Hello,

We equip gait laboratories. A rehabilitation institute has asked us for a portable powered ankle exoskeleton with a backpack, which helps both feet to push off. Other laboratories will follow, so please plan for 12 a year.

Each ankle must give 120 N m toes-down at every angle of its working range and 40 N m continuously. It must reach 280 degrees/s on a nearly empty battery. We need at least 15 degrees toes-up, 25 toes-down, and 25 of free bend at the toes. With the power off, the wearer must still be able to walk.

Ready to wear, it may weigh 18.5 kg, of which each ankle unit with its shoe may take 2.2 kg. The rigid parts of the pack may be 450 mm wide, so that the arms swing clear. The supply is rated 44.4 V and 900 W, which the institute's battery rules allow. One trial lasts 20 minutes.

The test wearers all take US size 11 running shoes. Calf height and back length must each adjust by 35 mm.

The institute's five analogue sensors have five-pin M12 plugs, and its five network, encoder and trigger leads have RJ45 plugs. We must record each ankle's angle to 0.1 degree and the force that assists it. The wearer and a supervisor behind him each need a stop that cuts the motors but leaves the computers running.

It is used indoors and dry. Parts that wear must last 20,000 strides at the continuous torque, and the laboratory must be able to change them with hand tools. This is an upper-price research instrument: weight, torque and repair matter more than cost, but we can't pay for tooling that a dozen units will never earn back.

Kind regards

---

### What push-off does to the leg

I pull a rod behind the heel upward, toward a crossbar behind the calf. The working range is 20 degrees toes-up to 30 toes-down. The pull's lever about the ankle is 114 mm toes-up, 130 mm standing and 140 mm toes-down.

- Greatest pull: 120 N m / 0.114 m = 1,053 N.
- Shin force with the cuff at its lowest, 232 mm above the ankle: 120 / 0.232 = 517 N.
- These two add up to about 1.23 kN at the ankle, or 0.31 kN on each of four bearings; what reaches them of the heel cord's inward pull comes on top.

### Keeping the motors off the feet

| Choice | Taken | Alternative | Why it loses |
|---|---|---|---|
| Motor's place | Pack, with rope in a sheath | At the ankle | The motor adds 0.88 + 0.27 = 1.15 kg to a unit estimated at 1.85 kg; the limit is 2.2 |
| Reduction | 4:1 toothed belt | Drum on the motor | The drum needs 13.2 N m; the motor is held to 3.5 |
| Drum | Rope at 9 mm radius | 21 mm, kind to the rope | 1,462 N x 0.021 m / 3.8 = 8.1 N m at the motor |
| Pull at the heel | Central, on a cross rod | On one side lever | 1,053 N x 0.081 m = 85 N m would tilt the frame |

### From motor to ankle

The sheath has about 340 degrees of bends. With a liner friction of 0.055 it passes e^(-0.055 x 5.93) = 72 % of the pull.

- Peak: 1,053 / 0.72 = 1,462 N at the drum. Times 9 mm that is 13.2 N m, and over 4 x 0.95 it is 3.46 N m at the motor. The drive allows 3.5, and the motor's own peak is 3.8.
- Continuous: 1.27 N m x 3.8 x 0.72 / 9 mm x 114 mm = 44 N m toes-up, and 50 standing.
- Speed: 3,300 rpm / 4 = 825 rpm. Times 6 x 9 / 140.4 that is 317 degrees/s at the longest lever.
- Drum bearings: the outer 6901 carries about 0.84 kN from the rope and some 0.1 kN from the belt, against roughly 1.5 kN static.

The rope is 2 mm polyethylene of 6 kN, four times its greatest pull. It bends at only 8 diameters, so I treat it as a wear part and make it easy to change.

### A drum that can be seen and re-roped

Each drum stands outside its side plate. A milled outrigger carries both its outer bearing and the sheath's end, so the pull closes within a few centimetres and doesn't cross the pack. A clear guard shows the rope, keeps it in its groove and has windows for the knot. The motor hangs inside on a slotted plate that tensions the belt.

### A frame that stays off the ankle

Two struts, 6 mm thick, stand beside each shank. A nylon yoke in the shin strap is as wide as the frame, so the webbing pulls the struts forward and not inward. Milled levers turn in forks on flanged bearings.

The heel rod is 12 mm thick and bends to 526 N x 72.3 mm / 169 mm³ = 225 MPa beside the link's journal. With the heel cord's inward pull I estimate 260. Aluminium 7075 endures only about 150 MPa, so the rod is toughened 42CrMo4. The step beside the journal is drawn sharp; its fatigue must be worked out before release.

Hardened 4 mm dowels take the shear where spurs, toe struts, arms and crossbar join; the screws clamp. The slip holes leave the dowels 0.008 to 0.016 mm of room, so each pair is reamed in one set-up.

The controller stops at 30 degrees. A limit switch opens the stop loop at 36, and two prongs stop the rod at 45.

### Holding a running shoe

The foot frame lifts the heel by a 3 mm cord through a nylon saddle, and presses down on a 6 mm toe plate. Both lie in grooves routed across the sole from below. Foam treads close the grooves. The toe struts turn on pins, so the shoe bends.

### Twelve a year: no moulds

| Pieces | Material | Process and what it asks |
|---|---|---|
| Back plate, cover, decks, panel, drive shelf, junction lids | Aluminium 5052-H32, 2 mm | Laser, bends where needed; 4 mm outside radius |
| Side, bay and motor plates, stays, clamp bars | 6061-T6 | Laser, then boring or tapping where needed |
| Outriggers; bearing blocks | 6061-T6 | Milled; turned. Seats cut in one set-up |
| Struts, toe struts, toe plates, nut plates | 7075-T6 | Laser, then holes finished by machine |
| Arms | 7075-T6, 5 mm | Laser, two shallow bends of 25 mm inside radius, since this alloy cracks in tight ones |
| Forks, levers, spurs, crossbars, lugs, links, drum pulleys | 7075-T6 | Milled |
| Ferrules, rope eyes, thimbles, collars | 7075-T6 | Turned |
| Drum shafts, pulley rings, ankle axles | Stainless steel 303 | Turned |
| Heel rods | 42CrMo4, nickel-plated | Turned |
| Boxes, hood, top bracket, guides, covers, yokes, saddles | PA12 | Powder printing; walls mostly about 2 mm |
| Rope guards | Clear resin | Resin printing |
| Pads, treads, straps | Rubber, foam, fabric | Cut, some formed |
| Circuit boards | FR4 | Etched and populated |

Motors, drives, computers, batteries, encoders, load cells, harness and shoes are bought.

### Power, leads and stopping

Two 22.2 V, 2.65 Ah batteries in series feed the drives through a 30 A fuse and a contactor. A 200 W resistor takes braking energy. A converter feeds the computers separately, so a stop leaves them on.

The stop loop runs through a button on the panel, a pendant on the shoulder strap and both limit switches. Each leg has one 15-way lead. It runs with the sheath under a flap on the hip belt that peels open, so no plug is threaded through.

From the flap to the calf, sheath and lead bow backward on both sides, at most 250 mm from the body's middle and no further back than the pack's plugs. Bowed outward, they would stand about 320 mm out and could catch on a handrail and pull the wearer over. Between flap and calf each sheath has 0.72 m for a straight 0.61 m. A leg swung 30 degrees forward takes about 0.03 of the 0.11 m to spare, and the bends stay within the 340 degrees above.

### Building and serving it

Side plates with drum and motor, the bay, the decks and the connector panel are built aside. Side plates and bay are screwed to the back plate, the decks between the side plates, and the panel to the cover. Each leg is built as two halves that close over heel rod, crossbar and shoe.

To change a rope, push the knot out through a guard window, feed the new rope up the sheath, knot it and wind on 4.5 turns. A clevis pin parts rope from leg.

### Against the brief

| Target | Verdict |
|---|---|
| 12 a year, no costly tooling | Met: no moulds, only simple forms and jigs |
| 120 N m at every angle | Not yet shown: 121 toes-up by calculation, a margin of 1 % on an assumed friction. At 0.06 it is 118, and the drive would have to allow 3.6 of the motor's 3.8 N m; sheath loss, the belt at its peak pull of about 240 N and the frame's strength to be tested |
| 40 N m continuous | Calculated: 44 at the worst angle; sheath loss and the motor's heat inside the pack to be tested |
| 280 degrees/s | Met: 317 on a nearly empty battery's 40 V |
| 15 up, 25 down, 25 at the toes | Met: 20, 30, 30 |
| Walking with power off | No brake, and a slack rope frees the ankle; drag to be tested |
| 18.5 kg | Estimated at 15 to 17; to be weighed |
| 2.2 kg per ankle | Estimated 1.85; to be weighed |
| 450 mm width | Met: 2 x (155 + 22 + 7 + 17 + 3) = 408 over the encoders' screws |
| 44.4 V, 900 W | Met: 2 x 22.2 V; 900 W is 20 A, which the 30 A fuse carries |
| 20-minute trial | To be tested: 118 Wh allow 350 W on average if drained fully; the mean draw is to be worked out |
| US 11; 35 mm adjustments | Met: 40 mm at calf and back |
| M12 and RJ45 sockets | Met: five of each |
| Angle and force | Force met: a load cell in each rope. Angle: steps of 360 / 5,000 = 0.07 degree; the error of an off-centre disc is to be measured |
| Two stops | Met; to be proved on the first unit |
| Indoors, dry | Met |
| 20,000 strides, hand tools | Tools met, though a new heel cord must be spliced on the leg; the drive rope's life is to be tested, estimated at 50,000, as are heel cord and sheath liner, not yet estimated |
| Cost | Not costed |

The first of these stays open; the others are trade-offs I accept:

- At full torque the rope may last only 5,000 strides, and if it parts in a push-off the wearer can stumble. The controller counts strides, each one at full torque as 50,000 / 5,000 = 10. It asks for a new rope at 20,000, and from 25,000, half the estimated life, it refuses to assist until that is fitted. At full torque that is after 2,500 strides. Before release, life tests must show that this is well before the break; if they don't, drum and reduction must grow. The institute must still be asked whether it can change ropes that often.
- The ankle has no roll or yaw joint.
- Grooved shoes can't go back to normal use.
- Apart from the bearings' lips, the joints have no seals.

design.py (build123d, millimetres) builds the pieces and their assembly, and ends with product, the parts list, where each made piece names the folder of its shop programs. Its other words: bodies: what moves as one, the first standing still; joins: how the copies of a body hold; joints: a tree, each at 0 in the pose drawn; couples: gears, screws, belts and cables; cables: drawn only; order: each copy with the way it comes from, and how far; show: about six seconds of the product at work; stands: false if it is held, hung or bolted down; yearly: how many are made in a year; spec: the ratings, loads, sizes and flows of such a product; drives: what moves each axis. Part 1 of 5:

FILE: design.py
"""Portable two-axis ankle exoskeleton: a backpack winds two ropes that lift the heels through Bowden sheaths."""

from functools import cache
from math import acos, atan2, cos, hypot, pi, radians, sin, sqrt, tan

from build123d import *


# ---------------------------------------------------------------- stance of the wearer
PACK_FOOT = (-9, -170, 1085)
PACK_LEAN, PACK_ROLL, PACK_TURN = 6, 1, 1
STANCE = [((-168, 0, 0.8), 14, 1), ((165, -10, 2.3), -29, -3)]  # left and right foot: place, toe-out, roll

# ---------------------------------------------------------------- holes and small hardware
CLEAR = {2: 2.4, 3: 3.4, 4: 4.5, 5: 5.5}  # ISO 273 clearance holes
CLINCH_HOLE = {3: 4.2, 4: 5.4, 5: 6.4}
INSERT_HOLE, INSERT_LENGTH = 4, 4
WASHER_T = {4: 0.8, 5: 1}
BOARD_T = 1.6
DOWEL_D, DOWEL_L = 4, 10
DOWEL_PRESS, DOWEL_SLIP = DOWEL_D - 0.02, DOWEL_D + 0.02
BORE_LEAD = 0.3  # chamfer at the mouths of a fitted bore
EDGE_BREAK = 0.3  # chamfer on the cut edges of plates too long for the tumbler, which are drawn square

# ---------------------------------------------------------------- chassis: x across, h up from its foot, d from the wearer's side
PACK_W, PACK_H = 310, 610
PACK_D = 150
SHEET_T, SIDE_T = 2, 3
INNER_W = PACK_W - 2 * SIDE_T
CORNER = 2 * SHEET_T  # outside radius of a bend
FLANGE, FLANGE_HOLE = 22, 13
SKIRT = 10
SIDE_TOP_D = 25
COVER_LOW, COVER_HIGH = 240, 485
BACK_SCREWS_H = (30, 130, 220, 330, 440, 510, 535, 560)
COVER_SCREWS_H = tuple(range(270, 471, 40))
DECK_SCREW_PITCH, DECK_FLANGE_L = 60, 100
DECK_GAP = 1
LIP_SCREW_X, LIP_L = 41, 240
DUCT_X, DUCT_D, DUCT_HOLE, DUCT_BORE, DUCT_STRAIGHT = 100, 28, 11, 8, 42  # the plugs pass the bare slots; split grommets then make them too narrow for a finger
VENT_W, VENT_PITCH = 4, 8
REMOTE_GROMMET, REMOTE_HOLE, REMOTE_BORE = (124, 553), 18, 11
LEAD_GUIDE, GUIDE_BORE, GUIDE_WALL, GUIDE_L = (121.5, 403), (7, 14), 1.5, 26  # (d, h) where a drum encoder's plug and lead enter
SPARE_PITCH, SPARE_HOLES = 26.5, [(117, 189), (117, 10), (96, 10)]
SWITCH_BODY = (34, 34, 26)

# ---------------------------------------------------------------- connector panel, from its middle
PANEL_W, PANEL_H, PANEL_MID = 285, 118, 408
PANEL_SCREW_PITCH = (272, 102)
WINDOW = (236, 108)
ROW = 16
AUX_X, AUX_PITCH = -100, 27
SIGNAL_SOCKETS = [(AUX_X, AUX_PITCH)] + [(x, y) for x in (-75, -49) for y in (ROW, -ROW)]
DEVICE_SOCKETS = [(0, ROW), (0, -ROW)]
ENCODER_SOCKETS = [(30, ROW), (30, -ROW)]
NETWORK_SOCKETS = [(AUX_X, -AUX_PITCH)] + [(x, y) for x in (-24, 63) for y in (ROW, -ROW)]
STOP_BUTTON, MAIN_SWITCH = (AUX_X, 0), (96, 0)
M12_THREAD, M8_THREAD, BUTTON_THREAD, SWITCH_THREAD = 16, 10, 12, 16  # IEC 61076-2-101 and -104 rear-mount sockets
ENCODER_WINDOW = (20, 11)  # cut-out for a rear-mounted DE-9
RJ45 = (16, 17)  # IEC 60603-7 jack
DE9, DA15 = (17, 31, 25), (25, 39, 33.3)  # IEC 60807-3 lengths of shell and flange, and pitch of the jack posts
DSUB_W, DSUB_FLANGE_W, DSUB_SHELL_H = 8, 12.5, 6
DA15_BACK, DA15_WINDOW = (27.5, 10.7), (28.8, 11.4)  # IEC 60807-3 rear body, and the cut-out that passes it
JACK_H, JACK_STUD, JACK_TAP = 6.3, 6, 3.8
DSUB_HOOD, DSUB_SHOULDER, DSUB_TIP = 38, 19, 48  # from the socket's flange
IO_BOARD, IO_BOARD_X, IO_POST_PITCH, IO_GAP = (188, 102), -19, 94, 18
SOCKET_POSTS = [(-62, side * ROW - 8) for side in (-1, 1)]
IO_PLUGS = {name: (x, -42) for name, x in (("left drum", -102), ("network", -86), ("start", -72), ("stop", -58), ("computer", -25), ("power", 20), ("right drum", 55))}

# ---------------------------------------------------------------- computers and power parts
HOST, HOST_AT, HOST_PITCH, HOST_JACK = (135, 74, 28), (-10, 526), (100, 50), (52, -18)
HOST_SCREWS = [(x, -9) for x in (-64, -29, 9, 47, 64)]
TARGET, TARGET_H, TARGET_PITCH = (160, 100, 42), 335, (75, 75)  # VESA 75
CONVERTER, CONVERTER_H, CONVERTER_PITCH = (66, 36, 20), 281, 80
POWER_BOARD, POWER_PITCH, POWER_D, POWER_POST = (150, 66), (140, 56), 87, 8
POWER_PLUGS = {"battery": (60, 6), "switch": (44, -24), "contactor": (30, 18), "drives": (48, 22), "brake": (-58, 14), "converter": (-58, -10),
               "monitor": (-56, -26), "computer": (-45, -26), "fan": (-34, -26), "host": (-23, -26), "panel": (-6, -26),
               "coil": (-10, 28), "logic": (-44, 28), "thermal switch": (-56, 28), "torque off": (-24, 20.5)}
CONTACTOR, CONTACTOR_AT, CONTACTOR_PITCH, CONTACTOR_FOOT = (40, 30, 34), (22, 52), 50, 3
CONTACTOR_POLES, CONTACTOR_POLE_H = 20, 26
FAN, FAN_T, FAN_PITCH = 50, 10, 40
BRACKET, BRACKET_AT, BRACKET_PITCH = (120, 37, 62), (-8, 586), 108
BRACKET_MOUTH = (91, 24)
HUB = (95, 27, 42)
USB_BODY, USB_SHELL = (16, 8), (12, 4.5, 9)  # USB type A
HUB_PORTS = [((-40, 1, 28), (0, 1, 0)), ((-32, -1, 35), (0, -1, 0)), ((1, 4, 33), (1, 0, 0)), ((1, -4, 20), (1, 0, 0))]

# ---------------------------------------------------------------- open bay
BAY, BAY_MID, BAY_T, BAY_PITCH = (165, 215), 112, 3, (153, 203)
BAY_GAP = 5
BAY_FACE = SHEET_T + BAY_GAP + BAY_T
RESISTOR, RESISTOR_H, RESISTOR_PITCH, RESISTOR_FOOT = (90, 73, 42), 183, (35, 57), 4
SHELF_W, SHELF_TOP, SHELF_LIP, SHELF_BACK = 152, 133, 12, 34
SHELF_D = 86
SHELF_SCREW_X, SHELF_SCREW_DROP = 62, 23
DRIVE, DRIVE_X, DRIVE_D, DRIVE_PITCH = (47, 30, 14), 36, 60, 36
HOOD, HOOD_WALL, HOOD_PITCH = (144, 40, 17), 1.6, 133
HOOD_NOTCH = 9  # over the drives' terminals
MONITOR, MONITOR_AT, MONITOR_PITCH, MONITOR_DROP = (36, 22), (-36, 28), 28, 20
BALANCE_SOCKETS = (-5, 5)  # one for each battery
PHASE_PLUG, PHASE_PLUG_X = (30, 8, 25), -29
PHASE_PLUG_PLAY = 0.3  # on each side in the hood's notch, filled by epoxy
BATTERY, BATTERY_H = (138, 43, 36), 57
SERIES_PLUG = (-64, 94, 70)
FUSE_HOLDER, FUSE_AT = (11, 15, 24), (-61, 95, 34)
PAD, PAD_T = (155, 83), 3
CRADLE_W, CRADLE_T, MAT_T = 6, 6, 2
LOOP_PITCH, LOOP_SPAN, LOOP_BAR, LOOP_FOOT = 66, 46, 4, 9
CINCH_W, CINCH_T, CINCH_TAIL = 25, 1.5, 62
JUNCTION, JUNCTION_X, JUNCTION_H, JUNCTION_PITCH = (36, 122, 43), 117, 92, (24, 110)
JUNCTION_M12, JUNCTION_M8, JUNCTION_DSUB = 41, 11, -32
PRINT_WALL = 2
STRIP, STRIP_PITCH, STRIP_AT = (52, 12, 9), 44, (-28, 29)

# ---------------------------------------------------------------- actuator: origin on the drum's axis at the side plate, z outward
DRUM_H, DRUM_DEPTH = 347, PACK_D / 2
ROPE_D, SHEATH_D = 2, 7
DRUM_D, DRUM_SHOULDER, DRUM_L, DRUM_STEP = 17.4, 15, 20, 1
GROOVE_LEAD, GROOVE_R = 2.3, 1.1
ROPE_R = 9
DRUM_ROOT = 2 * ROPE_R - ROPE_D
ROPE_ANCHOR, ROPE_TURNS = 3.5, 4.5
ANCHOR_HOLE, ANCHOR_MOUTH, KNOT_SEAT, KNOT_FLOOR = 2.5, 4.5, 5, -1
ROPE_EXIT = ROPE_ANCHOR + ROPE_TURNS * GROOVE_LEAD
DRUM_GAP = DRUM_L + 2 * DRUM_STEP
JOURNAL, DRUM_BEARING, DRUM_BEARING_W, BEARING_LIP = 12, 24, 6, 20  # 6901-2RS
END_FLOAT = 0.2  # the outer bearing's seat is this much deeper, so that screwing down can't preload it
STUB_D, STUB_END = 8, 42
BLOCK_D, BLOCK_T, BLOCK_PILOT, BLOCK_CIRCLE = 54, 6, 32, 42
OUTRIGGER_T, OUTRIGGER_LOW, OUTRIGGER_HIGH = 7, -64, 63
LOW_FOOT, HIGH_FOOT = (48, 16), (30, 10)
WAIST_W = 34
FOOT_SCREWS = [(x, OUTRIGGER_LOW + LOW_FOOT[1] / 2) for x in (-18.5, 18.5)] + [(x, OUTRIGGER_HIGH - HIGH_FOOT[1] / 2) for x in (-9, 9)]
FOOT_DOWELS = [(0, OUTRIGGER_LOW + LOW_FOOT[1] / 2), (0, OUTRIGGER_HIGH - HIGH_FOOT[1] / 2)]
ANCHOR_Z = 16
GUARD_R, GUARD_FOOT, CHUTE_GAP = 10.4, 3, 2.5  # the chute ends this far above the ferrule, which may be screwed in
KNOT_WINDOW = 6  # passes the knot and no finger
BELT_PITCH, BELT_W, BELT_T, PITCH_LINE = 5, 9, 1.5, 0.57  # 5MGT belt
BIG_TEETH, SMALL_TEETH, BELT_CENTRES = 72, 18, 89.5
BIG_R, SMALL_R = (teeth * BELT_PITCH / (2 * pi) - PITCH_LINE for teeth in (BIG_TEETH, SMALL_TEETH))
TOOTH_R, TOOTH_DEPTH, TOOTH_TIP = 1.6, 2, 0.5  # 5MGT groove
PULLEY_W, PULLEY_WEB, PULLEY_HUB, PULLEY_RIM = 12, 4, 26, 98
PULLEY_HOLE, PULLEY_HOLES = 26, 6
RING_D, RING_L = 15.5, 4
PULLEY_Z = -DRUM_BEARING_W - RING_L - PULLEY_W
KEY_W, KEY_L, KEYSEAT, KEYWAY = 4, 10, 2.5, 7.8  # DIN 6885
KEY_Z = PULLEY_Z + PULLEY_W - KEY_L / 2
SHAFT_END = PULLEY_Z + 0.5
MOTOR_W, MOTOR_L, MOTOR_PILOT, MOTOR_CIRCLE, MOTOR_SHAFT, MOTOR_SHAFT_L, MOTOR_FLANGE = 60, 98, 50, 70, 14, 30, 6  # 60 mm servo flange
MOTOR_PLATE, MOTOR_PLATE_T, MOTOR_POST_PITCH, MOTOR_POST_L, TENSION = (100, 64), 6, (84, 36), 30, 4
MOTOR_Z = -SIDE_T - MOTOR_POST_L - MOTOR_PLATE_T
ENCODER_W, ENCODER_TOP, ENCODER_T, ENCODER_SCREW = 30, 27, 17, (10, 22.5)
HUB_SCREW_Z, HUB_SCREW_L = 8, 3  # set screw of an encoder's disc
FERRULE_D, FERRULE_L, FERRULE_THREAD, FERRULE_STEM, FERRULE_PROUD = 16, 30, 8, 22, 6
FERRULE_SEAT, FERRULE_WINDOW, FERRULE_SCREW, ROPE_BORE, THREAD_RELIEF = 5, (8, 15), 24.5, 4, (6.2, 2.5)
BELL_R, BOOT_D, BOOT_SEAT, BOOT_L = 1, 10, 3, 12

# ---------------------------------------------------------------- ankle frame: origin at the ankle's centre, u forward, v up, w to the right
ANKLE_H = 108
TOES_UP, TOES_DOWN, HARD_STOP, TOE_RANGE = 20, 30, 45, 30
FORK_OUT, FORK_T, FORK_W, FORK_SLOT, FORK_ROOF, FORK_LEDGE, FORK_TOP = 88, 22, 30, 9, 14, 28, 61
TANG_T, TANG_W, TANG_SCREWS = 8, 18, (37, 54)
AXLE_D, AXLE_HEAD, AXLE_FLAT, AXLE_FLAT_L = 8, (10, 1.5), 0.5, 6
ANKLE_BEARING, ANKLE_BEARING_W, BEARING_FLANGE = 16, 5, (18, 1.1)  # F688-2RS
ANKLE_SEAT = ANKLE_BEARING - 0.01  # M7
CLIP_GROOVE, CLIP_T = 7, 0.9  # DIN 6799
SHIM_D, SHIM_T, AXLE_PLAY = 10, 0.3, 0.15  # the shim keeps the clip off the bearing's outer ring
AXLE_END, ENCODER_AXLE_END = 4, 13
AXLE_SPACER = 3  # between the lever and each bearing's inner ring
LEVER_T, LEVER_BOSS = 8, 13
LEVER_OUT = FORK_OUT - FORK_T / 2 + LEVER_T / 2
ROD = (-130, -53)
ROD_D, COLLAR_D, COLLAR_L = 12, 16, 5
SPUR_T, SPUR_DEPTH, SPUR_BLOCK = 8, 24, (18, 14)
SPUR_SCREWS, SPUR_DOWELS = [(u, ROD[1]) for u in (-25, -5)], [(u, ROD[1]) for u in (-35, 5)]
SPUR_DOWEL_L, SOCKET_FLOOR = 16, 4
HEEL_ROPE_EYE, HEEL_ROPE_D, HEEL_ROPE_AT = (-15, ROD[1]), 3, (-30, 8)
THIMBLE_D, THIMBLE_ROOT, THIMBLE_T, THIMBLE_GROOVE, THIMBLE_FLANGE, THIMBLE_RIM, THIMBLE_BORE = 15, 8.5, 7, 3.5, 2.5, 1, 5.1
SADDLE, SADDLE_Z, SADDLE_BORE, SADDLE_MOUTH, SADDLE_WRAP = (86, 40, 12), 10, 3.2, 9, 60
TOE = (170, -82)
TOE_STRUT_T, TOE_STRUT_SCREWS, TOE_STRUT_DOWELS = 4, [(28, -11), (28, -32), (47, -24)], [(19, -19), (57, -27)]
TOE_PIN, TOE_PIN_L, BUSH_D, BUSH_L = 6, 6, 8, 5.8
LUG, LUG_PITCH, LUG_TOP = (28, 10), 18, 8
LUG_OUT = LEVER_OUT - 1.1
TOE_PLATE_T, TOE_PLATE_DROP, LUG_SINK = 6, 11, 9
STRUT_T, STRUT_W, STRUT_TOP, STRUT_END_W = 6, 26, 304, 22
STRUT_IN = FORK_OUT - STRUT_T
ARM_T, ARM_BEND_R, ARM_NECK, ARM_ROOT, ARM_BENDS = 5, 25, 28, (144, 197), (-22, -108)
ARM_SCREWS, ARM_DOWELS, ARM_CROWN = (160, 181), (150, 191), 2
CROSSBAR, CROSSBAR_V, CROSSBAR_BOSS, CROSSBAR_PITCH = (116, 12, 22), 133, 20, 14
PRONG_W = 16
PRONG_TIP = hypot(*ROD) * sin(radians(HARD_STOP) - atan2(-ROD[1], -ROD[0])) + ROD_D / 2
SWITCH_PITCH, SWITCH_V, SWITCH_T = 9.5, PRONG_TIP + 8, 6.4
WHISKER_L, WHISKER_LEAN = 52, 30
LEAD_CLIP = (-38, 157)
LINK_W, LINK_R, LINK_TOP, LINK_PLAY = 15, 10.5, 17, 0.2
LINK_BUSH, LINK_BORE = 13, 15
CELL_D, CELL_L, CELL_THREAD, CELL_STUD = 17, 10, 6, 7
EYE_D, EYE_L = 11, 27
EYE_PIN, EYE_PIN_Z, EYE_SLOT, EYE_SLOT_Z, SPLICE_L = 5, 21, 4, 16, 22
CUFF_V, CUFF_W, CUFF_T, CUFF_PITCH, CUFF_TRAVEL = 252, 50, 3, 24, 40
CUFF_REACH, CUFF_R, CUFF_LAP, CUFF_TAB, TAB_BEND = 66, 48, 16, 12, 6.5
SHIN_PAD, SHIN_PAD_WRAP = (70, 8), 70
SHIN_REACH, SHIN_SEAT, SHIN_SEAT_R = 80, 126, 55
YOKE_DEPTH, YOKE_WALL, YOKE_RIBS, YOKE_RIB_PITCH = 22, 2.5, 6, 26
NUT_PLATE_W, NUT_PLATE_T = 12, 5
BREAKOUT, BREAKOUT_V, BREAKOUT_SCREWS = (56, 60), 121, (6, -22)
BREAKOUT_FOOT, BREAKOUT_RISE, BREAKOUT_TOP = 9, 13, 36
BREAKOUT_BOARD = (51, 55)
BREAKOUT_MOUTH = BREAKOUT[1] / 2 + 0.5
BREAKOUT_PINS = (0, BREAKOUT_MOUTH - 9.5)
TERMINAL, TERMINAL_V, TERMINAL_PITCH = (39, 9, 14), -6.5, 3.81

# ---------------------------------------------------------------- shoe, on the floor: z, heel end, toe end, half widths at heel and ball
SOLE = [(0, -84, 214, 43, 44), (6, -88, 219, 44, 54), (16, -87, 220, 43, 54), (26, -82, 218, 40, 52)]
UPPER = [(26, -80, 216, 38, 50), (40, -81, 204, 39, 48), (53, -79, 158, 38, 44), (67, -75, 106, 36, 38), (82, -72, 64, 34, 33), (96, -72, 40, 33, 30)]
UPPER_WALL, FLEX_R, TOE_SPRING = 3, 32, 12
HEEL_SWITCH, HEEL_SWITCH_Y = (25, 1.5), -48
GLUE_GAP, HEEL_TREAD, TOE_TREAD = 0.2, (80, 4), (76, 8)  # length and thickness of the soling that closes each groove

# ---------------------------------------------------------------- harness: x across, y toward the wearer's chest, z up from the pack's foot
STAY_X, STAY_GAP, STAY_W, STAY_T, STAY_LOW, STAY_HIGH = 138, 15, 16, 5, -110, 607
STAY_BOLTS_H, KNOB_H, BELT_BOLT_H = (217, 519, 599), 2, -78
WAIST, WAIST_R, WAIST_BACK, WAIST_T = (376, 280), 130, -18, 14
LUMBAR_T, WEB_T = 4, 1.5
SEAM_W, SEAM_DEPTH, LUMBAR_SEAMS, SIDE_SEAM_X = 2.5, 5, ((72, -129, 42), (17, -111, 3)), 100  # half width, foot and corner radius of each U
MESH_HEM, MESH_Z, MESH_HOLE, MESH_PITCH = (170, 16), -143, 2.5, 5
PULL_LOOP, PULL_LOOP_D, PULL_LOOP_AT = (40, 8), 2.5, (13, -27, 47)  # its place: degrees round from the back, height and slant
WING_STRAP_Z, KEEPER_Z = -100, -55
KEEPER_W, KEEPER_BORE, KEEPER_SEAM, KEEPER_TAPE = 38, (18, 10), 16, 36
TAIL_ANGLE, LOCK_ANGLE, RING_ANGLE, KEEPER_ANGLE = 15, 56, 59, 69
TAIL_W, TAIL_TOP, TAIL_L = 18, -72, 272
SHOULDER_X, SHOULDER_W, SHOULDER_T, SHOULDER_BOLT_H = 85, 60, 10, 412
SHOULDER_ROWS, SHOULDER_PITCH, SHOULDER_TAB, CLAMP_BAR = 20, 36, 3, (50, 12, 3)  # three rows of nuts set the back's length
SHOULDER_R, CHEST_LOW = 118, 190
CUSHION, CUSHION_AT = (70, 150, 36), (82, 297)
LUMBAR_PAD, LUMBAR_PAD_Z, LUMBAR_PAD_Y = (200, 100), -81, 26
PENDANT_H, PENDANT_PITCH = 260, 40
RIB_W, RIB_LAP = 25, 36
RIB_FOOT, RIB_RISE, RIB_BUCKLE_Z = -72, 36, 6


# ================================================================ sketches and features that several pieces share
LOW = (Align.CENTER, Align.CENTER, Align.MIN)
HIGH = (Align.CENTER, Align.CENTER, Align.MAX)
CUT = Mode.SUBTRACT


def grid(pitch, at=(0, 0)):
    """The four corners of a hole pattern."""
    return [(at[0] + i * pitch[0] / 2, at[1] + j * pitch[1] / 2) for i in (-1, 1) for j in (-1, 1)]


def ring_of(diameter, count, start=45):
    return [(diameter / 2 * cos(radians(start + 360 * k / count)), diameter / 2 * sin(radians(start + 360 * k / count))) for k in range(count)]


def wrapped(*circles):
    """The outline of a band drawn anticlockwise round circles (x, y, r); a negative r is a hollow."""
    spans = []
    for (ax, ay, ar), (bx, by, br) in zip(circles, circles[1:] + circles[:1]):
        out = atan2(by - ay, bx - ax) - acos((ar - br) / hypot(bx - ax, by - ay))
        spans.append(((ax + ar * cos(out), ay + ar * sin(out)), (bx + br * cos(out), by + br * sin(out))))
    with BuildSketch() as outline:
        with BuildLine():
            for (start, end), (onward, _) in zip(spans, spans[1:] + spans[:1]):
                span = Line(start, end)
                TangentArc(end, onward, tangent=span % 1)
        make_face()
    return outline.sketch


def flange_section(corner, inward, up, height):
    """A right-angled bend and its flange, from the sharp outer corner."""
    with BuildSketch(Plane(corner, x_dir=inward, z_dir=Vector(inward).cross(Vector(up)))) as section:
        with BuildLine():
            RadiusArc((0, CORNER), (CORNER, 0), -CORNER)
            Line((CORNER, 0), (CORNER, SHEET_T))
            RadiusArc((CORNER, SHEET_T), (SHEET_T, CORNER), CORNER - SHEET_T)
            Polyline((SHEET_T, CORNER), (SHEET_T, height), (0, height), (0, CORNER))
        make_face()
    return section.sketch


def holes(diameter, points, plane=Plane.XY):
    """A sketch of equal round holes."""
    with BuildSketch(plane) as sketch:
        with Locations(*points):
            Circle(diameter / 2)
    return sketch.sketch


def rims(piece, *diameters):
    """The edges round the mouths of the holes of these sizes."""
    return [edge for edge in piece.edges().filter_by(GeomType.CIRCLE) if edge.is_closed and any(abs(2 * edge.radius - d) < 0.005 for d in diameters)]


def turned(profile):
    """The half section (r, z) of a round piece."""
    with BuildSketch(Plane.XZ) as section:
        Polygon(*profile, align=None)
    return section.sketch


# ================================================================ chassis
def side_screws():
    """(d, h) of the screws that hold a side plate to the back plate, the decks and the cover."""
    back = [(FLANGE_HOLE, h) for h in BACK_SCREWS_H]
    decks = grid((DECK_SCREW_PITCH, COVER_HIGH - COVER_LOW - 2 * FLANGE_HOLE), (PACK_D / 2, (COVER_LOW + COVER_HIGH) / 2))
    return back, decks, [(PACK_D - FLANGE_HOLE, h) for h in COVER_SCREWS_H]


BAY_SCREWS = grid(BAY_PITCH, (0, BAY_MID))
JUNCTION_SCREWS = [point for side in (-1, 1) for point in grid(JUNCTION_PITCH, (side * JUNCTION_X, JUNCTION_H))]
SHOULDER_BOLTS = [(side * SHOULDER_X + end * SHOULDER_PITCH / 2, SHOULDER_BOLT_H) for side in (-1, 1) for end in (-1, 1)]
SHOULDER_NUTS = [(x, h + row * SHOULDER_ROWS) for x, h in SHOULDER_BOLTS for row in (-1, 0, 1)]
COMPUTER_SCREWS = grid(TARGET_PITCH, (0, TARGET_H)) + grid(HOST_PITCH, HOST_AT)
BRACKET_SCREWS = [(BRACKET_AT[0] + side * BRACKET_PITCH / 2, BRACKET_AT[1]) for side in (-1, 1)]
STAY_BOLTS = [(side * STAY_X, h) for side in (-1, 1) for h in STAY_BOLTS_H]
KNOB_BOLTS = [(side * STAY_X, KNOB_H) for side in (-1, 1)]
SPARE_STAY_HOLES = [(STAY_X, STAY_BOLTS_H[0] - k * SPARE_PITCH) for k in range(1, 5)] + [(STAY_X, STAY_BOLTS_H[1] + SPARE_PITCH)]


@cache
def make_back_plate():
    with BuildPart() as plate:
        with BuildSketch():
            with Locations((0, (PACK_H - SKIRT) / 2)):
                RectangleRounded(INNER_W - 2 * CORNER, PACK_H + SKIRT, 3)
        extrude(amount=SHEET_T)
        for side in (-1, 1):
            extrude(flange_section((side * INNER_W / 2, PACK_H / 2, 0), (-side, 0, 0), (0, 0, 1), FLANGE), amount=PACK_H / 2 - SKIRT, both=True)
        extrude(holes(CLINCH_HOLE[4], [(h, d) for d, h in side_screws()[0]], Plane.YZ), amount=PACK_W, both=True, mode=CUT)
        for diameter, points in ((CLINCH_HOLE[4], BAY_SCREWS + JUNCTION_SCREWS), (CLINCH_HOLE[5], SHOULDER_NUTS), (CLEAR[4], COMPUTER_SCREWS),
                                 (CLEAR[3], BRACKET_SCREWS), (CLEAR[5], STAY_BOLTS + KNOB_BOLTS), (REMOTE_HOLE, [REMOTE_GROMMET])):
            extrude(holes(diameter, points), amount=SHEET_T, mode=CUT)
        extrude(holes(CLEAR[4], [(side * x, h) for side in (-1, 1) for x, h in SPARE_HOLES + SPARE_STAY_HOLES]), amount=SHEET_T, mode=CUT)
    return plate.part


def by_drum(points):
    """Points of the actuator as (d, h) on the side plate."""
    return [(DRUM_DEPTH + x, DRUM_H + y) for x, y in points]


MOTOR_POSTS = grid(MOTOR_POST_PITCH, (0, BELT_CENTRES))
BLOCK_SCREWS = ring_of(BLOCK_CIRCLE, 4)


def guide_outline(grow):
    """The lead guide's bore, or an outline so much outside it."""
    with BuildSketch() as outline:
        RectangleRounded(GUIDE_BORE[0] + 2 * grow, GUIDE_BORE[1] + 2 * grow, 1.5 + grow)
    return outline.sketch


@cache
def make_side_plate():
    with BuildPart() as plate:
        with BuildSketch() as outline:
            Polygon((0, 0), (PACK_D, 0), (PACK_D, COVER_HIGH), (SIDE_TOP_D, PACK_H), (0, PACK_H), align=None)
            fillet(outline.vertices(), 3)
            with Locations(LEAD_GUIDE):
                add(guide_outline(GUIDE_WALL + 0.2), mode=CUT)
        extrude(amount=SIDE_T)
        for diameter, points in ((CLEAR[4], sum(side_screws(), []) + by_drum(BLOCK_SCREWS + FOOT_SCREWS)), (CLEAR[5], by_drum(MOTOR_POSTS)),
                                 (DOWEL_PRESS, by_drum(FOOT_DOWELS)), (BLOCK_PILOT, by_drum([(0, 0)]))):
            extrude(holes(diameter, points), amount=SIDE_T, mode=CUT)
        chamfer(rims(plate, DOWEL_PRESS, BLOCK_PILOT), BORE_LEAD)
    return plate.part


@cache
def make_lead_guide():
    """Passes a drum encoder's plug through the side plate, and carries its lead past the running belt."""
    with BuildPart() as guide:
        extrude(guide_outline(2 * GUIDE_WALL), amount=GUIDE_WALL)
        extrude(guide_outline(GUIDE_WALL), amount=-GUIDE_L)
        extrude(guide_outline(0), amount=GUIDE_L, both=True, mode=CUT)
        fillet(guide.faces().sort_by(Axis.Z)[-1].inner_wires()[0].edges(), 1)
        chamfer(guide.faces().sort_by(Axis.Z)[0].outer_wire().edges(), 0.5)
    return guide.part


DECK_EDGE = PACK_D / 2 - SHEET_T
DUCTS = [(side * DUCT_X, PACK_D / 2 - DUCT_D) for side in (-1, 1)]
POWER_POSTS = grid(POWER_PITCH, (0, PACK_D / 2 - POWER_D))
CONTACTOR_SCREWS = [(side * CONTACTOR_PITCH / 2, 0) for side in (-1, 1)]


def ducts(width, points=((0, 0),), z=0):
    with BuildSketch(Plane.XY.offset(z)) as sketch:
        with Locations(*points):
            SlotCenterToCenter(DUCT_STRAIGHT, width)
    return sketch.sketch


@cache
def deck():
    """A tray between the side plates, flanged to them and to the cover."""
    with BuildPart() as tray:
        with BuildSketch():
            with Locations((0, (CORNER - DECK_GAP) / 2)):
                Rectangle(INNER_W - 2 * CORNER, 2 * DECK_EDGE - CORNER - DECK_GAP)
        extrude(amount=SHEET_T)
        for side in (-1, 1):
            extrude(flange_section((side * INNER_W / 2, 0, 0), (-side, 0, 0), (0, 0, 1), FLANGE), amount=DECK_FLANGE_L / 2, both=True)
        extrude(flange_section((0, -DECK_EDGE, 0), (0, 1, 0), (0, 0, 1), FLANGE), amount=LIP_L / 2, both=True)
        extrude(holes(CLINCH_HOLE[4], [(side * DECK_SCREW_PITCH / 2, FLANGE_HOLE) for side in (-1, 1)], Plane.YZ), amount=PACK_W, both=True, mode=CUT)
    return tray.part


@cache
def make_lower_deck():
    with BuildPart() as tray:
        add(deck())
        extrude(ducts(DUCT_HOLE, DUCTS), amount=SHEET_T, mode=CUT)
        extrude(holes(CLINCH_HOLE[3], POWER_POSTS), amount=SHEET_T, mode=CUT)
        extrude(holes(CLINCH_HOLE[4], [(CONTACTOR_AT[0] + x, CONTACTOR_AT[1]) for x, _ in CONTACTOR_SCREWS]), amount=SHEET_T, mode=CUT)
        with BuildSketch():  # air inlet
            with Locations(*[(side * (DUCT_X + 10), -20) for side in (-1, 1)]):
                with GridLocations(VENT_PITCH, 0, 6, 1):
                    SlotOverall(60, VENT_W, rotation=90)
        extrude(amount=SHEET_T, mode=CUT)
    return tray.part


@cache
def make_upper_deck():
    with BuildPart() as tray:
        add(deck())
        extrude(ducts(DUCT_HOLE, DUCTS[:1]), amount=SHEET_T, mode=CUT)
        extrude(holes(CLEAR[3], grid((FAN_PITCH, FAN_PITCH))), amount=SHEET_T, mode=CUT)
        extrude(holes(CLINCH_HOLE[3], [(side * LIP_SCREW_X, FLANGE_HOLE) for side in (-1, 1)], Plane.XZ), amount=PACK_D, mode=CUT)
        with BuildSketch():  # fan grille
            for k in range(-2, 3):
                with Locations((k * VENT_PITCH, 0)):
                    SlotOverall(FAN - 4 - 4 * k * k, VENT_W, rotation=90)
        extrude(amount=SHEET_T, mode=CUT)
    return tray.part


LIP_SCREWS = [(side * LIP_SCREW_X, COVER_HIGH - FLANGE_HOLE) for side in (-1, 1)]
CONVERTER_SCREWS = [(side * CONVERTER_PITCH / 2, CONVERTER_H) for side in (-1, 1)]
PANEL_SCREWS = grid(PANEL_SCREW_PITCH)
IO_POSTS = [(0, side * IO_POST_PITCH / 2) for side in (-1, 1)] + SOCKET_POSTS


def jacks(size, at=(0, 0)):
    """The two jack posts of a D-sub that lies along x."""
    return [(at[0] + side * size[2] / 2, at[1]) for side in (-1, 1)]


PANEL_JACKS = [post for socket in ENCODER_SOCKETS for post in jacks(DE9, socket)]


@cache
def make_cover():
    """Its inside looks along +z; y is the height in the pack."""
    middle, height = (COVER_LOW + COVER_HIGH) / 2, COVER_HIGH - COVER_LOW
    with BuildPart() as cover:
        with Locations((0, middle)):
            Box(INNER_W - 2 * CORNER, height, SHEET_T, align=LOW)
        for side in (-1, 1):
            extrude(flange_section((side * INNER_W / 2, middle, 0), (-side, 0, 0), (0, 0, 1), FLANGE), amount=height / 2, both=True)
        extrude(holes(CLINCH_HOLE[4], [(h, FLANGE_HOLE) for h in COVER_SCREWS_H], Plane.YZ), amount=PACK_W, both=True, mode=CUT)
        with BuildSketch():  # the I/O board passes this window
            with Locations((0, PANEL_MID)):
                RectangleRounded(*WINDOW, 3)
        extrude(amount=SHEET_T, mode=CUT)
        for diameter, points in ((CLINCH_HOLE[5], grid(PANEL_SCREW_PITCH, (0, PANEL_MID))), (CLEAR[3], LIP_SCREWS), (CLEAR[4], CONVERTER_SCREWS)):
            extrude(holes(diameter, points), amount=SHEET_T, mode=CUT)
    return cover.part


@cache
def make_connector_panel():
    with BuildPart() as panel:
        with BuildSketch():
            RectangleRounded(PANEL_W, PANEL_H, 3)
            with Locations(*NETWORK_SOCKETS):
                RectangleRounded(RJ45[0] + 0.6, RJ45[1] + 0.6, 0.5, mode=CUT)
            with Locations(*ENCODER_SOCKETS):
                RectangleRounded(*ENCODER_WINDOW, 2, mode=CUT)
                SlotCenterToCenter(DE9[2], 3.2, mode=CUT)
        extrude(amount=SHEET_T)
        for diameter, points in ((CLEAR[5], PANEL_SCREWS), (CLEAR[3], IO_POSTS), (M12_THREAD + 0.3, SIGNAL_SOCKETS + DEVICE_SOCKETS),
                                 (BUTTON_THREAD + 0.3, [STOP_BUTTON]), (SWITCH_THREAD + 0.3, [MAIN_SWITCH])):
            extrude(holes(diameter, points), amount=SHEET_T, mode=CUT)
    return panel.part


def hub_port(port):
    """The mouth of a socket on the hub, z outward, x along the plug's width."""
    (x, y, z), way = port
    return Plane((x * HUB[0] / 2 if way[0] else x, y * HUB[1] / 2 if way[1] else y, z), x_dir=(abs(way[1]), abs(way[0]), 0), z_dir=way).location


@cache
def make_top_bracket():
    with BuildPart() as bracket:
        Box(*BRACKET, align=LOW)
        fillet(bracket.edges().filter_by(Axis.Z), 1.5)
        Box(HUB[0] + 0.6, HUB[1] + 0.6, HUB[2], align=LOW, mode=CUT)
        Box(*BRACKET_MOUTH, BRACKET[2], align=LOW, mode=CUT)
        with Locations(*[hub_port(port) for port in HUB_PORTS]):
            Box(USB_BODY[0] + 1, USB_BODY[1] + 1, 20, align=LOW, mode=CUT)
        extrude(holes(INSERT_HOLE, [(side * BRACKET_PITCH / 2, 0) for side in (-1, 1)]), amount=INSERT_LENGTH + 3, mode=CUT)
    return bracket.part


# ================================================================ open bay
RESISTOR_SCREWS = [(k * RESISTOR_PITCH[0], side * RESISTOR_PITCH[1] / 2) for k in (-1, 0, 1) for side in (-1, 1)]
LOOP_SCREWS = grid((LOOP_SPAN, LOOP_PITCH))
SHELF_SCREWS = [(k * SHELF_SCREW_X, SHELF_TOP - SHELF_SCREW_DROP) for k in (-1, 0, 1)]
BAY_NUTS = [(x, RESISTOR_H + y) for x, y in RESISTOR_SCREWS] + SHELF_SCREWS + grid((LOOP_SPAN, LOOP_PITCH), (0, BATTERY_H))
DRIVE_SCREWS = [(side * DRIVE_X + end * DRIVE_PITCH / 2, DRIVE_D) for side in (-1, 1) for end in (-1, 1)]
HOOD_MID = SHELF_D - 1 - HOOD[1] / 2
HOOD_SCREWS = [(side * HOOD_PITCH / 2, HOOD_MID) for side in (-1, 1)]
MONITOR_SCREWS = [(MONITOR_AT[0] + side * MONITOR_PITCH / 2, MONITOR_AT[1]) for side in (-1, 1)]


@cache
def make_bay_plate():
    with BuildPart() as plate:
        with BuildSketch():
            RectangleRounded(*BAY, 3)
        extrude(amount=BAY_T)
        extrude(holes(CLEAR[4], grid(BAY_PITCH)), amount=BAY_T, mode=CUT)
        extrude(holes(CLINCH_HOLE[4], [(x, h - BAY_MID) for x, h in BAY_NUTS]), amount=BAY_T, mode=CUT)
    return plate.part


@cache
def make_drive_shelf():
    """Its top is z = 0 and its flanges point along +z; y runs from the bay plate to the lip."""
    with BuildPart() as shelf:
        with Locations((0, SHELF_D / 2)):
            Box(SHELF_W, SHELF_D - 2 * CORNER, SHEET_T, align=LOW)
        extrude(flange_section((0, 0, 0), (0, 1, 0), (0, 0, 1), SHELF_BACK), amount=SHELF_W / 2, both=True)
        extrude(flange_section((0, SHELF_D, 0), (0, -1, 0), (0, 0, 1), SHELF_LIP), amount=SHELF_W / 2, both=True)
        extrude(holes(CLEAR[4], [(x, SHELF_SCREW_DROP) for x, _ in SHELF_SCREWS], Plane.XZ), amount=-SHEET_T, mode=CUT)
        extrude(holes(CLEAR[3], DRIVE_SCREWS + HOOD_SCREWS + MONITOR_SCREWS), amount=SHEET_T, mode=CUT)
    return shelf.part


@cache
def make_drive_hood():
    """Open toward the bay plate (+y), with a notch in front that holds the left motor's plug."""
    with BuildPart() as hood:
        Box(*HOOD, align=LOW)
        fillet(hood.edges().filter_by(Axis.Z), 2)
        with Locations((0, HOOD_WALL)):
            Box(HOOD_PITCH - 10, HOOD[1], HOOD[2] - HOOD_WALL, align=LOW, mode=CUT)
        with Locations((0, HOOD[1] / 2)):
            Box(HOOD_PITCH - 10, 2 * HOOD_NOTCH, HOOD[2], align=LOW, mode=CUT)
        with Locations((PHASE_PLUG_X, (PHASE_PLUG[1] + 1 - HOOD[1]) / 2)):
            Box(PHASE_PLUG[0] + 4, PHASE_PLUG[1] + 1, HOOD[2], align=LOW)
        with Locations((PHASE_PLUG_X, (PHASE_PLUG[1] - HOOD[1]) / 2, 6)):
            Box(PHASE_PLUG[0] + 2 * PHASE_PLUG_PLAY, *PHASE_PLUG[1:], align=LOW, mode=CUT)
        with Locations((PHASE_PLUG_X, -HOOD[1] / 2, 7)):
            Box(PHASE_PLUG[0] - 6, 2 * PHASE_PLUG[1] + 4, 7, align=LOW, mode=CUT)
        with Locations((40, -HOOD[1] / 2, 4)):  # vents
            with GridLocations(5, 0, 7, 1):
                Box(2, 6, 9, align=LOW, mode=CUT)
        extrude(holes(INSERT_HOLE, [(x, 0) for x, _ in HOOD_SCREWS]), amount=INSERT_LENGTH + 3, mode=CUT)
    return hood.part


@cache
def make_battery_pad():
    """The strap and its loops lie in the window, so the battery bears on rubber."""
    with BuildPart() as pad:
        with BuildSketch():
            RectangleRounded(*PAD, 3)
            Rectangle(CINCH_W + 2, LOOP_PITCH, mode=CUT)
            with GridLocations(0, LOOP_PITCH, 1, 2):
                SlotCenterToCenter(LOOP_SPAN, LOOP_FOOT + 1, mode=CUT)
        extrude(amount=PAD_T)
    return pad.part


@cache
def make_battery_cradle():
    """A rubber ledge all round the inner battery."""
    with BuildPart() as cradle:
        with BuildSketch():
            RectangleRounded(BATTERY[0] + 2 * CRADLE_W, BATTERY[1] + 2 * CRADLE_W, 3)
            Rectangle(*BATTERY[:2], mode=CUT)
        extrude(amount=CRADLE_T)
    return cradle.part


@cache
def make_battery_mat():
    """Keeps the outer battery from sliding on the inner."""
    with BuildPart() as mat:
        with BuildSketch():
            RectangleRounded(BATTERY[0] - 6, BATTERY[1] - 6, 3)
        extrude(amount=MAT_T)
    return mat.part


@cache
def make_junction_box():
    with BuildPart() as box:
        Box(*JUNCTION, align=LOW)
        fillet(box.edges().filter_by(Axis.Z), 3)
        with BuildSketch(Plane.XY.offset(PRINT_WALL)):
            Rectangle(JUNCTION[0] - 2 * PRINT_WALL, JUNCTION[1] - 2 * PRINT_WALL)
            with Locations(*grid((JUNCTION_PITCH[0] + 2, JUNCTION_PITCH[1] + 2))):
                RectangleRounded(11, 11, 4, mode=CUT)
        extrude(amount=JUNCTION[2], mode=CUT)
        # a terminal strip fits either side, so one box serves left and right
        strip_holes = [(STRIP_AT[0] + end * STRIP_PITCH / 2, STRIP_AT[1]) for end in (-1, 1)]
        with Locations(*[(side * (JUNCTION[0] / 2 - 3), y, z) for side in (-1, 1) for y, z in strip_holes]):
            Box(6, 8, 8)
        extrude(holes(2.3, strip_holes, Plane.YZ), amount=JUNCTION[0], both=True, mode=CUT)
        extrude(holes(6, [STRIP_AT], Plane.YZ), amount=JUNCTION[0], both=True, mode=CUT)
        extrude(holes(CLEAR[4], grid(JUNCTION_PITCH)), amount=JUNCTION[2], mode=CUT)
    return box.part


DSUB_STUDS = [(0, JUNCTION_DSUB + along) for along, _ in jacks(DA15)]


@cache
def make_junction_lid():
    with BuildPart() as lid:
        with BuildSketch():
            RectangleRounded(*JUNCTION[:2], 3)
            with Locations((0, JUNCTION_DSUB)):
                RectangleRounded(*DA15_WINDOW, 1.5, rotation=90, mode=CUT)
                SlotCenterToCenter(DA15[2], 3.2, rotation=90, mode=CUT)
        extrude(amount=SHEET_T)
        for diameter, points in ((CLEAR[4], grid(JUNCTION_PITCH)), (M12_THREAD + 0.3, [(0, JUNCTION_M12)]), (M8_THREAD + 0.3, [(0, JUNCTION_M8)])):
            extrude(holes(diameter, points), amount=SHEET_T, mode=CUT)
    return lid.part


# ================================================================ circuit boards, bare
def bare_board(size, screws, middle=(0, 0)):
    """With the holes for its screws, and for the board locks of its D-subs."""
    with BuildPart() as board:
        with BuildSketch():
            with Locations(middle):
                RectangleRounded(*size, 2)
        extrude(amount=BOARD_T)
        extrude(holes(3.2, screws), amount=BOARD_T, mode=CUT)
    return board.part


@cache
def make_io_board():
    return bare_board(IO_BOARD, IO_POSTS + PANEL_JACKS, (IO_BOARD_X, 0))


@cache
def make_power_board():
    return bare_board(POWER_BOARD, grid(POWER_PITCH))


@cache
def make_breakout_board():
    return bare_board(BREAKOUT_BOARD, [(0, v) for v in BREAKOUT_SCREWS] + jacks(DA15, BREAKOUT_PINS))


# ================================================================ actuator
LEAD_IN = 0.5
DRUM_PROFILE = [(0, SHAFT_END), (JOURNAL / 2 - LEAD_IN, SHAFT_END), (JOURNAL / 2, SHAFT_END + LEAD_IN), (JOURNAL / 2, 0), (DRUM_SHOULDER / 2, 0), (DRUM_SHOULDER / 2, DRUM_STEP),
                (DRUM_D / 2, 2 * DRUM_STEP), (DRUM_D / 2, DRUM_L), (DRUM_SHOULDER / 2, DRUM_GAP - DRUM_STEP), (DRUM_SHOULDER / 2, DRUM_GAP), (JOURNAL / 2, DRUM_GAP),
                (JOURNAL / 2, DRUM_GAP + DRUM_BEARING_W), (JOURNAL / 2 - LEAD_IN, DRUM_GAP + DRUM_BEARING_W + LEAD_IN), (STUB_D / 2, DRUM_GAP + DRUM_BEARING_W + LEAD_IN),
                (STUB_D / 2, STUB_END - LEAD_IN), (STUB_D / 2 - LEAD_IN, STUB_END), (0, STUB_END)]
END_TAP = 12  # depth of the threads in the ends of the drum shaft and the heel rod

@cache
def make_drum_shaft():
    """Drum and shaft in one. The rope lies in a round groove; its spare turns leave a sixth of the pull to the knot behind the cross hole."""
    with BuildPart() as shaft:
        revolve(turned(DRUM_PROFILE), Axis.Z)
        with BuildSketch(Plane.XZ) as groove:
            with Locations((DRUM_ROOT / 2 + GROOVE_R, 0)):
                Circle(GROOVE_R)
        with BuildLine(mode=Mode.PRIVATE) as path:
            Helix(GROOVE_LEAD, GROOVE_LEAD, DRUM_D / 2)
        one_turn = sweep(groove.sketch, path.line, is_frenet=True, mode=Mode.PRIVATE)
        for turn in range(-2, 9):
            with Locations((0, 0, ROPE_ANCHOR + turn * GROOVE_LEAD)):
                add(one_turn, mode=CUT)
        with Locations(Plane((DRUM_D / 2, 0, ROPE_ANCHOR), z_dir=(1, 0, 0))):
            CounterSinkHole(ANCHOR_HOLE / 2, ANCHOR_MOUTH / 2, DRUM_D, 90)
        with Locations(Plane((KNOT_FLOOR, 0, ROPE_ANCHOR), z_dir=(1, 0, 0))):
            Cylinder(KNOT_SEAT / 2, DRUM_D, align=HIGH, mode=CUT)
            Cone(KNOT_SEAT / 2, 1, 0.9, align=LOW, mode=CUT)
        with BuildSketch(Plane.YZ.offset(JOURNAL / 2 - KEYSEAT)):
            with Locations((0, KEY_Z)):
                SlotOverall(KEY_L, KEY_W, rotation=90)
        extrude(amount=KEY_W, mode=CUT)
        extrude(holes(5, [(0, 0)], Plane.XY.offset(SHAFT_END)), amount=END_TAP, mode=CUT)
        extrude(holes(4.2, [(0, 0)], Plane.XY.offset(SHAFT_END)), amount=END_TAP + 3, mode=CUT)
    return shaft.part


BLOCK_PROFILE = [(BEARING_LIP / 2, 0), (BLOCK_D / 2 - LEAD_IN, 0), (BLOCK_D / 2, LEAD_IN), (BLOCK_D / 2, BLOCK_T), (BLOCK_PILOT / 2 - 0.02, BLOCK_T),
                 (BLOCK_PILOT / 2 - 0.02, BLOCK_T + SIDE_T - LEAD_IN), (BLOCK_PILOT / 2 - 0.02 - LEAD_IN, BLOCK_T + SIDE_T), (DRUM_BEARING / 2 + LEAD_IN, BLOCK_T + SIDE_T),
                 (DRUM_BEARING / 2, BLOCK_T + SIDE_T - LEAD_IN), (DRUM_BEARING / 2, BLOCK_T + SIDE_T - DRUM_BEARING_W), (BEARING_LIP / 2, BLOCK_T + SIDE_T - DRUM_BEARING_W)]


@cache
def make_bearing_block():
    with BuildPart() as block:
        revolve(turned(BLOCK_PROFILE), Axis.Z)
        extrude(holes(4, BLOCK_SCREWS), amount=BLOCK_T, mode=CUT)
    return block.part


ENCODER_SCREWS = [(side * ENCODER_SCREW[0], ENCODER_SCREW[1]) for side in (-1, 1)]
FOOT_TAP, DOWEL_DEPTH = 9, DOWEL_L - SIDE_T + 1
OUTRIGGER_WINDOWS, OUTRIGGER_WINDOW = [(0, -33), (0, 41)], 18


@cache
def make_outrigger():
    """Carries the drum's outer bearing, its encoder and, in the lower foot, the sheath's ferrule."""
    low, high = OUTRIGGER_LOW + LOW_FOOT[1], OUTRIGGER_HIGH - HIGH_FOOT[1]
    half = [(LOW_FOOT[0] / 2, OUTRIGGER_LOW), (LOW_FOOT[0] / 2, low + 4), (WAIST_W / 2, -20), (WAIST_W / 2, 28), (HIGH_FOOT[0] / 2, OUTRIGGER_HIGH)]
    with BuildPart() as outrigger:
        with BuildSketch() as outline:
            Polygon(*half, *[(-x, y) for x, y in reversed(half)], align=None)
            fillet([v for v in outline.vertices() if v.Y in (OUTRIGGER_LOW, OUTRIGGER_HIGH)], 3)
            fillet([v for v in outline.vertices() if low < v.Y < high], 10)
        extrude(amount=DRUM_GAP + OUTRIGGER_T)
        with Locations((0, (low + high) / 2)):
            Box(LOW_FOOT[0], high - low, DRUM_GAP, align=LOW, mode=CUT)
        extrude(holes(OUTRIGGER_WINDOW, OUTRIGGER_WINDOWS), amount=DRUM_GAP + OUTRIGGER_T, mode=CUT)
        Cylinder(BEARING_LIP / 2, DRUM_GAP + OUTRIGGER_T, align=LOW, mode=CUT)
        Cylinder(DRUM_BEARING / 2, DRUM_GAP + DRUM_BEARING_W + END_FLOAT, align=LOW, mode=CUT)
        with Locations((0, 0, DRUM_GAP)):
            Cone(DRUM_BEARING / 2 + LEAD_IN, DRUM_BEARING / 2, LEAD_IN, align=LOW, mode=CUT)
        extrude(holes(3, ENCODER_SCREWS), amount=DRUM_GAP + OUTRIGGER_T, mode=CUT)
        extrude(holes(4, FOOT_SCREWS), amount=FOOT_TAP, mode=CUT)
        extrude(holes(3.3, FOOT_SCREWS), amount=FOOT_TAP + 2.5, mode=CUT)
        extrude(holes(DOWEL_SLIP, FOOT_DOWELS), amount=DOWEL_DEPTH, mode=CUT)
        extrude(holes(FERRULE_THREAD, [(-ROPE_R, ANCHOR_Z)], Plane.XZ.offset(-low)), amount=LOW_FOOT[1], mode=CUT)
    return outrigger.part


@cache
def make_rope_guard():
    """A clear sleeve all round the drum, 1.7 mm over its lands: a slack rope can't leave its groove, and is pushed out through the chute, which shields it down to the ferrule."""
    x, y = BLOCK_SCREWS[0]
    high, slot, chute = DRUM_GAP - 0.5, 2 * (GUARD_R - ROPE_R), -OUTRIGGER_LOW - LOW_FOOT[1] - CHUTE_GAP
    with BuildPart() as guard:
        with BuildSketch():
            add(wrapped((x, y, 5), (-x, y, 5), (-8, 8, 2), (8, 8, 2)))
        extrude(amount=GUARD_FOOT)
        with BuildSketch():
            Circle(GUARD_R + PRINT_WALL)
            with Locations((-ROPE_R, 0)):
                Rectangle(slot + 2 * PRINT_WALL, chute, align=(Align.CENTER, Align.MAX))
        extrude(amount=high)
        Cylinder(GUARD_R, high, align=LOW, mode=CUT)
        with Locations((-ROPE_R, 0)):  # open toward the side plate, so the guard goes on over the rope
            Box(slot, chute, high - PRINT_WALL, align=(Align.CENTER, Align.MAX, Align.MIN), mode=CUT)
        with Locations(BLOCK_SCREWS[2]):  # clears a screw's head
            Box(10, 10, GUARD_FOOT, align=LOW, mode=CUT)
        with BuildSketch(Plane.YZ):  # a window at each end of the drum's cross hole, so that the rope is renewed with the guard in place
            SlotCenterPoint((0, 0), (0, ROPE_ANCHOR), KNOT_WINDOW)
        extrude(amount=2 * GUARD_R, both=True, mode=CUT)
        extrude(holes(CLEAR[4], BLOCK_SCREWS[:2]), amount=GUARD_FOOT, mode=CUT)
    return guard.part


def pulley_tooth():
    """One pitch of the large pulley's rim, anticlockwise from a tooth's tip: (end point, signed radius) of four arcs."""
    root, tip = BIG_R - TOOTH_DEPTH + TOOTH_R, BIG_R - TOOTH_TIP
    spread = acos((root**2 + tip**2 - (TOOTH_R + TOOTH_TIP) ** 2) / (2 * root * tip))
    polar = lambda r, a: Vector(r * cos(a), r * sin(a))
    flank = lambda side: polar(root, 0) + (polar(tip, side * spread) - polar(root, 0)) * (TOOTH_R / (TOOTH_R + TOOTH_TIP))
    return polar(BIG_R, -spread), [(flank(-1), TOOTH_TIP), (flank(1), -TOOTH_R), (polar(BIG_R, spread), TOOTH_TIP), (polar(BIG_R, 2 * pi / BIG_TEETH - spread), BIG_R)]


PULLEY_HOLE_CIRCLE = (PULLEY_HUB + PULLEY_RIM) / 2


@cache
def make_drum_pulley():
    here, arcs = pulley_tooth()
    with BuildLine() as tooth:
        for there, radius in arcs:
            RadiusArc(here, there, -radius)
            here = there
    with BuildPart() as pulley:
        with BuildSketch():
            with BuildLine():
                add([tooth.wire().rotate(Axis.Z, 360 * k / BIG_TEETH) for k in range(BIG_TEETH)])
            make_face()
        extrude(amount=PULLEY_W)
        with BuildSketch(Plane.XY.offset(PULLEY_WEB)):
            Circle(PULLEY_RIM / 2)
            Circle(PULLEY_HUB / 2, mode=CUT)
        extrude(amount=PULLEY_W, mode=CUT)
        extrude(holes(PULLEY_HOLE, ring_of(PULLEY_HOLE_CIRCLE, PULLEY_HOLES, 30)), amount=PULLEY_WEB, mode=CUT)
        Cylinder(JOURNAL / 2, PULLEY_W, align=LOW, mode=CUT)
        chamfer(rims(pulley, JOURNAL), BORE_LEAD)
        Box(KEYWAY, KEY_W, PULLEY_W, align=(Align.MIN, Align.CENTER, Align.MIN), mode=CUT)
    return pulley.part


def tube(outside, bore, length):
    with BuildPart() as ring:
        Cylinder(outside / 2, length, align=LOW)
        Cylinder(bore / 2, length, align=LOW, mode=CUT)
    return ring.part


@cache
def make_pulley_ring():
    return tube(RING_D, JOURNAL + 0.2, RING_L)


MOTOR_SCREWS = ring_of(MOTOR_CIRCLE, 4)


@cache
def make_motor_plate():
    """Its slots tension the belt."""
    with BuildPart() as plate:
        with BuildSketch():
            RectangleRounded(*MOTOR_PLATE, 6)
            Circle(MOTOR_PILOT / 2 + 0.15, mode=CUT)
            with Locations(*grid(MOTOR_POST_PITCH)):
                SlotCenterToCenter(TENSION, 6, rotation=90, mode=CUT)
        extrude(amount=MOTOR_PLATE_T)
        extrude(holes(5, MOTOR_SCREWS), amount=MOTOR_PLATE_T, mode=CUT)
    return plate.part


FERRULE_PROFILE = [(0, -FERRULE_STEM), (FERRULE_THREAD / 2 - 0.8, -FERRULE_STEM), (FERRULE_THREAD / 2, 0.8 - FERRULE_STEM), (FERRULE_THREAD / 2, -THREAD_RELIEF[1]),
                   (THREAD_RELIEF[0] / 2, -THREAD_RELIEF[1]), (THREAD_RELIEF[0] / 2, 0), (FERRULE_D / 2 - LEAD_IN, 0), (FERRULE_D / 2, LEAD_IN),
                   (FERRULE_D / 2, FERRULE_L - 1), (FERRULE_D / 2 - 1, FERRULE_L), (0, FERRULE_L)]
SHEATH_BORE, WINDOW_Z, WINDOW_R = SHEATH_D + 0.2, 14, 3.2


@cache
def make_ferrule():
    """The sheath's end stands in it, held by a set screw and a boot; the rope leaves through a rounded mouth, which its spliced eye passes too."""
    with BuildPart() as ferrule:
        revolve(turned(FERRULE_PROFILE), Axis.Z)
        extrude(holes(ROPE_BORE, [(0, 0)], Plane.XY.offset(-FERRULE_STEM)), amount=FERRULE_STEM + FERRULE_L, mode=CUT)
        extrude(holes(SHEATH_BORE, [(0, 0)], Plane.XY.offset(FERRULE_SEAT)), amount=FERRULE_L, mode=CUT)
        extrude(holes(BOOT_D, [(0, 0)], Plane.XY.offset(FERRULE_L)), amount=-BOOT_SEAT, mode=CUT)
        fillet(min(rims(ferrule, ROPE_BORE), key=lambda edge: edge.center().Z), BELL_R)
        with BuildSketch(Plane.YZ):
            with Locations((0, WINDOW_Z)):
                RectangleRounded(*FERRULE_WINDOW, WINDOW_R)  # round corners
        extrude(amount=FERRULE_D, both=True, mode=CUT)
        extrude(holes(3, [(0, FERRULE_SCREW)], Plane.YZ), amount=FERRULE_D, mode=CUT)
    return ferrule.part


# ================================================================ shank frame
ENCODER_TAP = 7


@cache
def make_fork():
    """Straddles the lever; z = 0 is its outer face."""
    with BuildPart() as fork:
        with BuildSketch() as outline:
            add(wrapped((0, 0, FORK_W / 2), (FORK_W / 2 - 4, FORK_LEDGE - 2, 4), (0, FORK_TOP - TANG_W / 2 + 1, TANG_W / 2), (4 - FORK_W / 2, FORK_LEDGE - 2, 4)))
        extrude(amount=-FORK_T)
        with Locations((0, FORK_LEDGE, -STRUT_T)):
            Box(FORK_W, FORK_TOP, STRUT_T, align=(Align.CENTER, Align.MIN, Align.MIN), mode=CUT)
        with Locations((0, FORK_LEDGE, -STRUT_T - TANG_T)):
            Box(FORK_W, FORK_TOP, FORK_T, align=(Align.CENTER, Align.MIN, Align.MAX), mode=CUT)
        with BuildSketch(Plane.YZ):
            with Locations((FORK_ROOF - FORK_W, -FORK_T / 2)):
                SlotCenterToCenter(2 * FORK_W, FORK_SLOT)
        extrude(amount=FORK_W, both=True, mode=CUT)
        Cylinder(ANKLE_SEAT / 2, FORK_T, align=HIGH, mode=CUT)
        Cone(ANKLE_SEAT / 2, ANKLE_SEAT / 2 + 0.3, 0.3, align=HIGH, mode=CUT)
        with Locations((0, 0, -FORK_T)):
            Cone(ANKLE_SEAT / 2 + 0.3, ANKLE_SEAT / 2, 0.3, align=LOW, mode=CUT)
        extrude(holes(5, [(0, v) for v in TANG_SCREWS]), amount=-FORK_T, mode=CUT)
        extrude(holes(3, ENCODER_SCREWS), amount=-ENCODER_TAP, mode=CUT)
        extrude(holes(2.5, ENCODER_SCREWS), amount=-ENCODER_TAP - 2, mode=CUT)
    return fork.part


CUFF_SCREWS = [CUFF_V + side * CUFF_PITCH / 2 for side in (-1, 1)]
BREAKOUT_TAPS = [(0, BREAKOUT_V + v) for v in BREAKOUT_SCREWS]


@cache
def make_strut():
    """Stands on the fork's ledge; the slot sets the cuff for shanks of 0.42 to 0.50 m. At 120 N m it bears 95 MPa, and its top moves 3 mm inward."""
    half = [(STRUT_END_W / 2, FORK_LEDGE), (STRUT_W / 2, ARM_ROOT[0]), (STRUT_W / 2, ARM_ROOT[1]), (STRUT_END_W / 2, STRUT_TOP)]
    with BuildPart() as strut:
        with BuildSketch() as outline:
            Polygon(*half, *[(-u, v) for u, v in reversed(half)], align=None)
            fillet(outline.vertices().group_by(Axis.Y)[0], 2)
            fillet(outline.vertices().group_by(Axis.Y)[-1], 10)
            with Locations((0, CUFF_V)):
                SlotCenterToCenter(CUFF_PITCH + CUFF_TRAVEL, CLEAR[4], rotation=90, mode=CUT)
        extrude(amount=STRUT_T)
        extrude(holes(CLEAR[5], [(0, v) for v in TANG_SCREWS + ARM_SCREWS]), amount=STRUT_T, mode=CUT)
        extrude(holes(DOWEL_PRESS, [(0, v) for v in ARM_DOWELS]), amount=STRUT_T, mode=CUT)
        extrude(holes(3, BREAKOUT_TAPS), amount=STRUT_T, mode=CUT)
    return strut.part


CROSSBAR_SCREWS = [(ROD[0], CROSSBAR_V + side * CROSSBAR_PITCH / 2) for side in (-1, 1)]
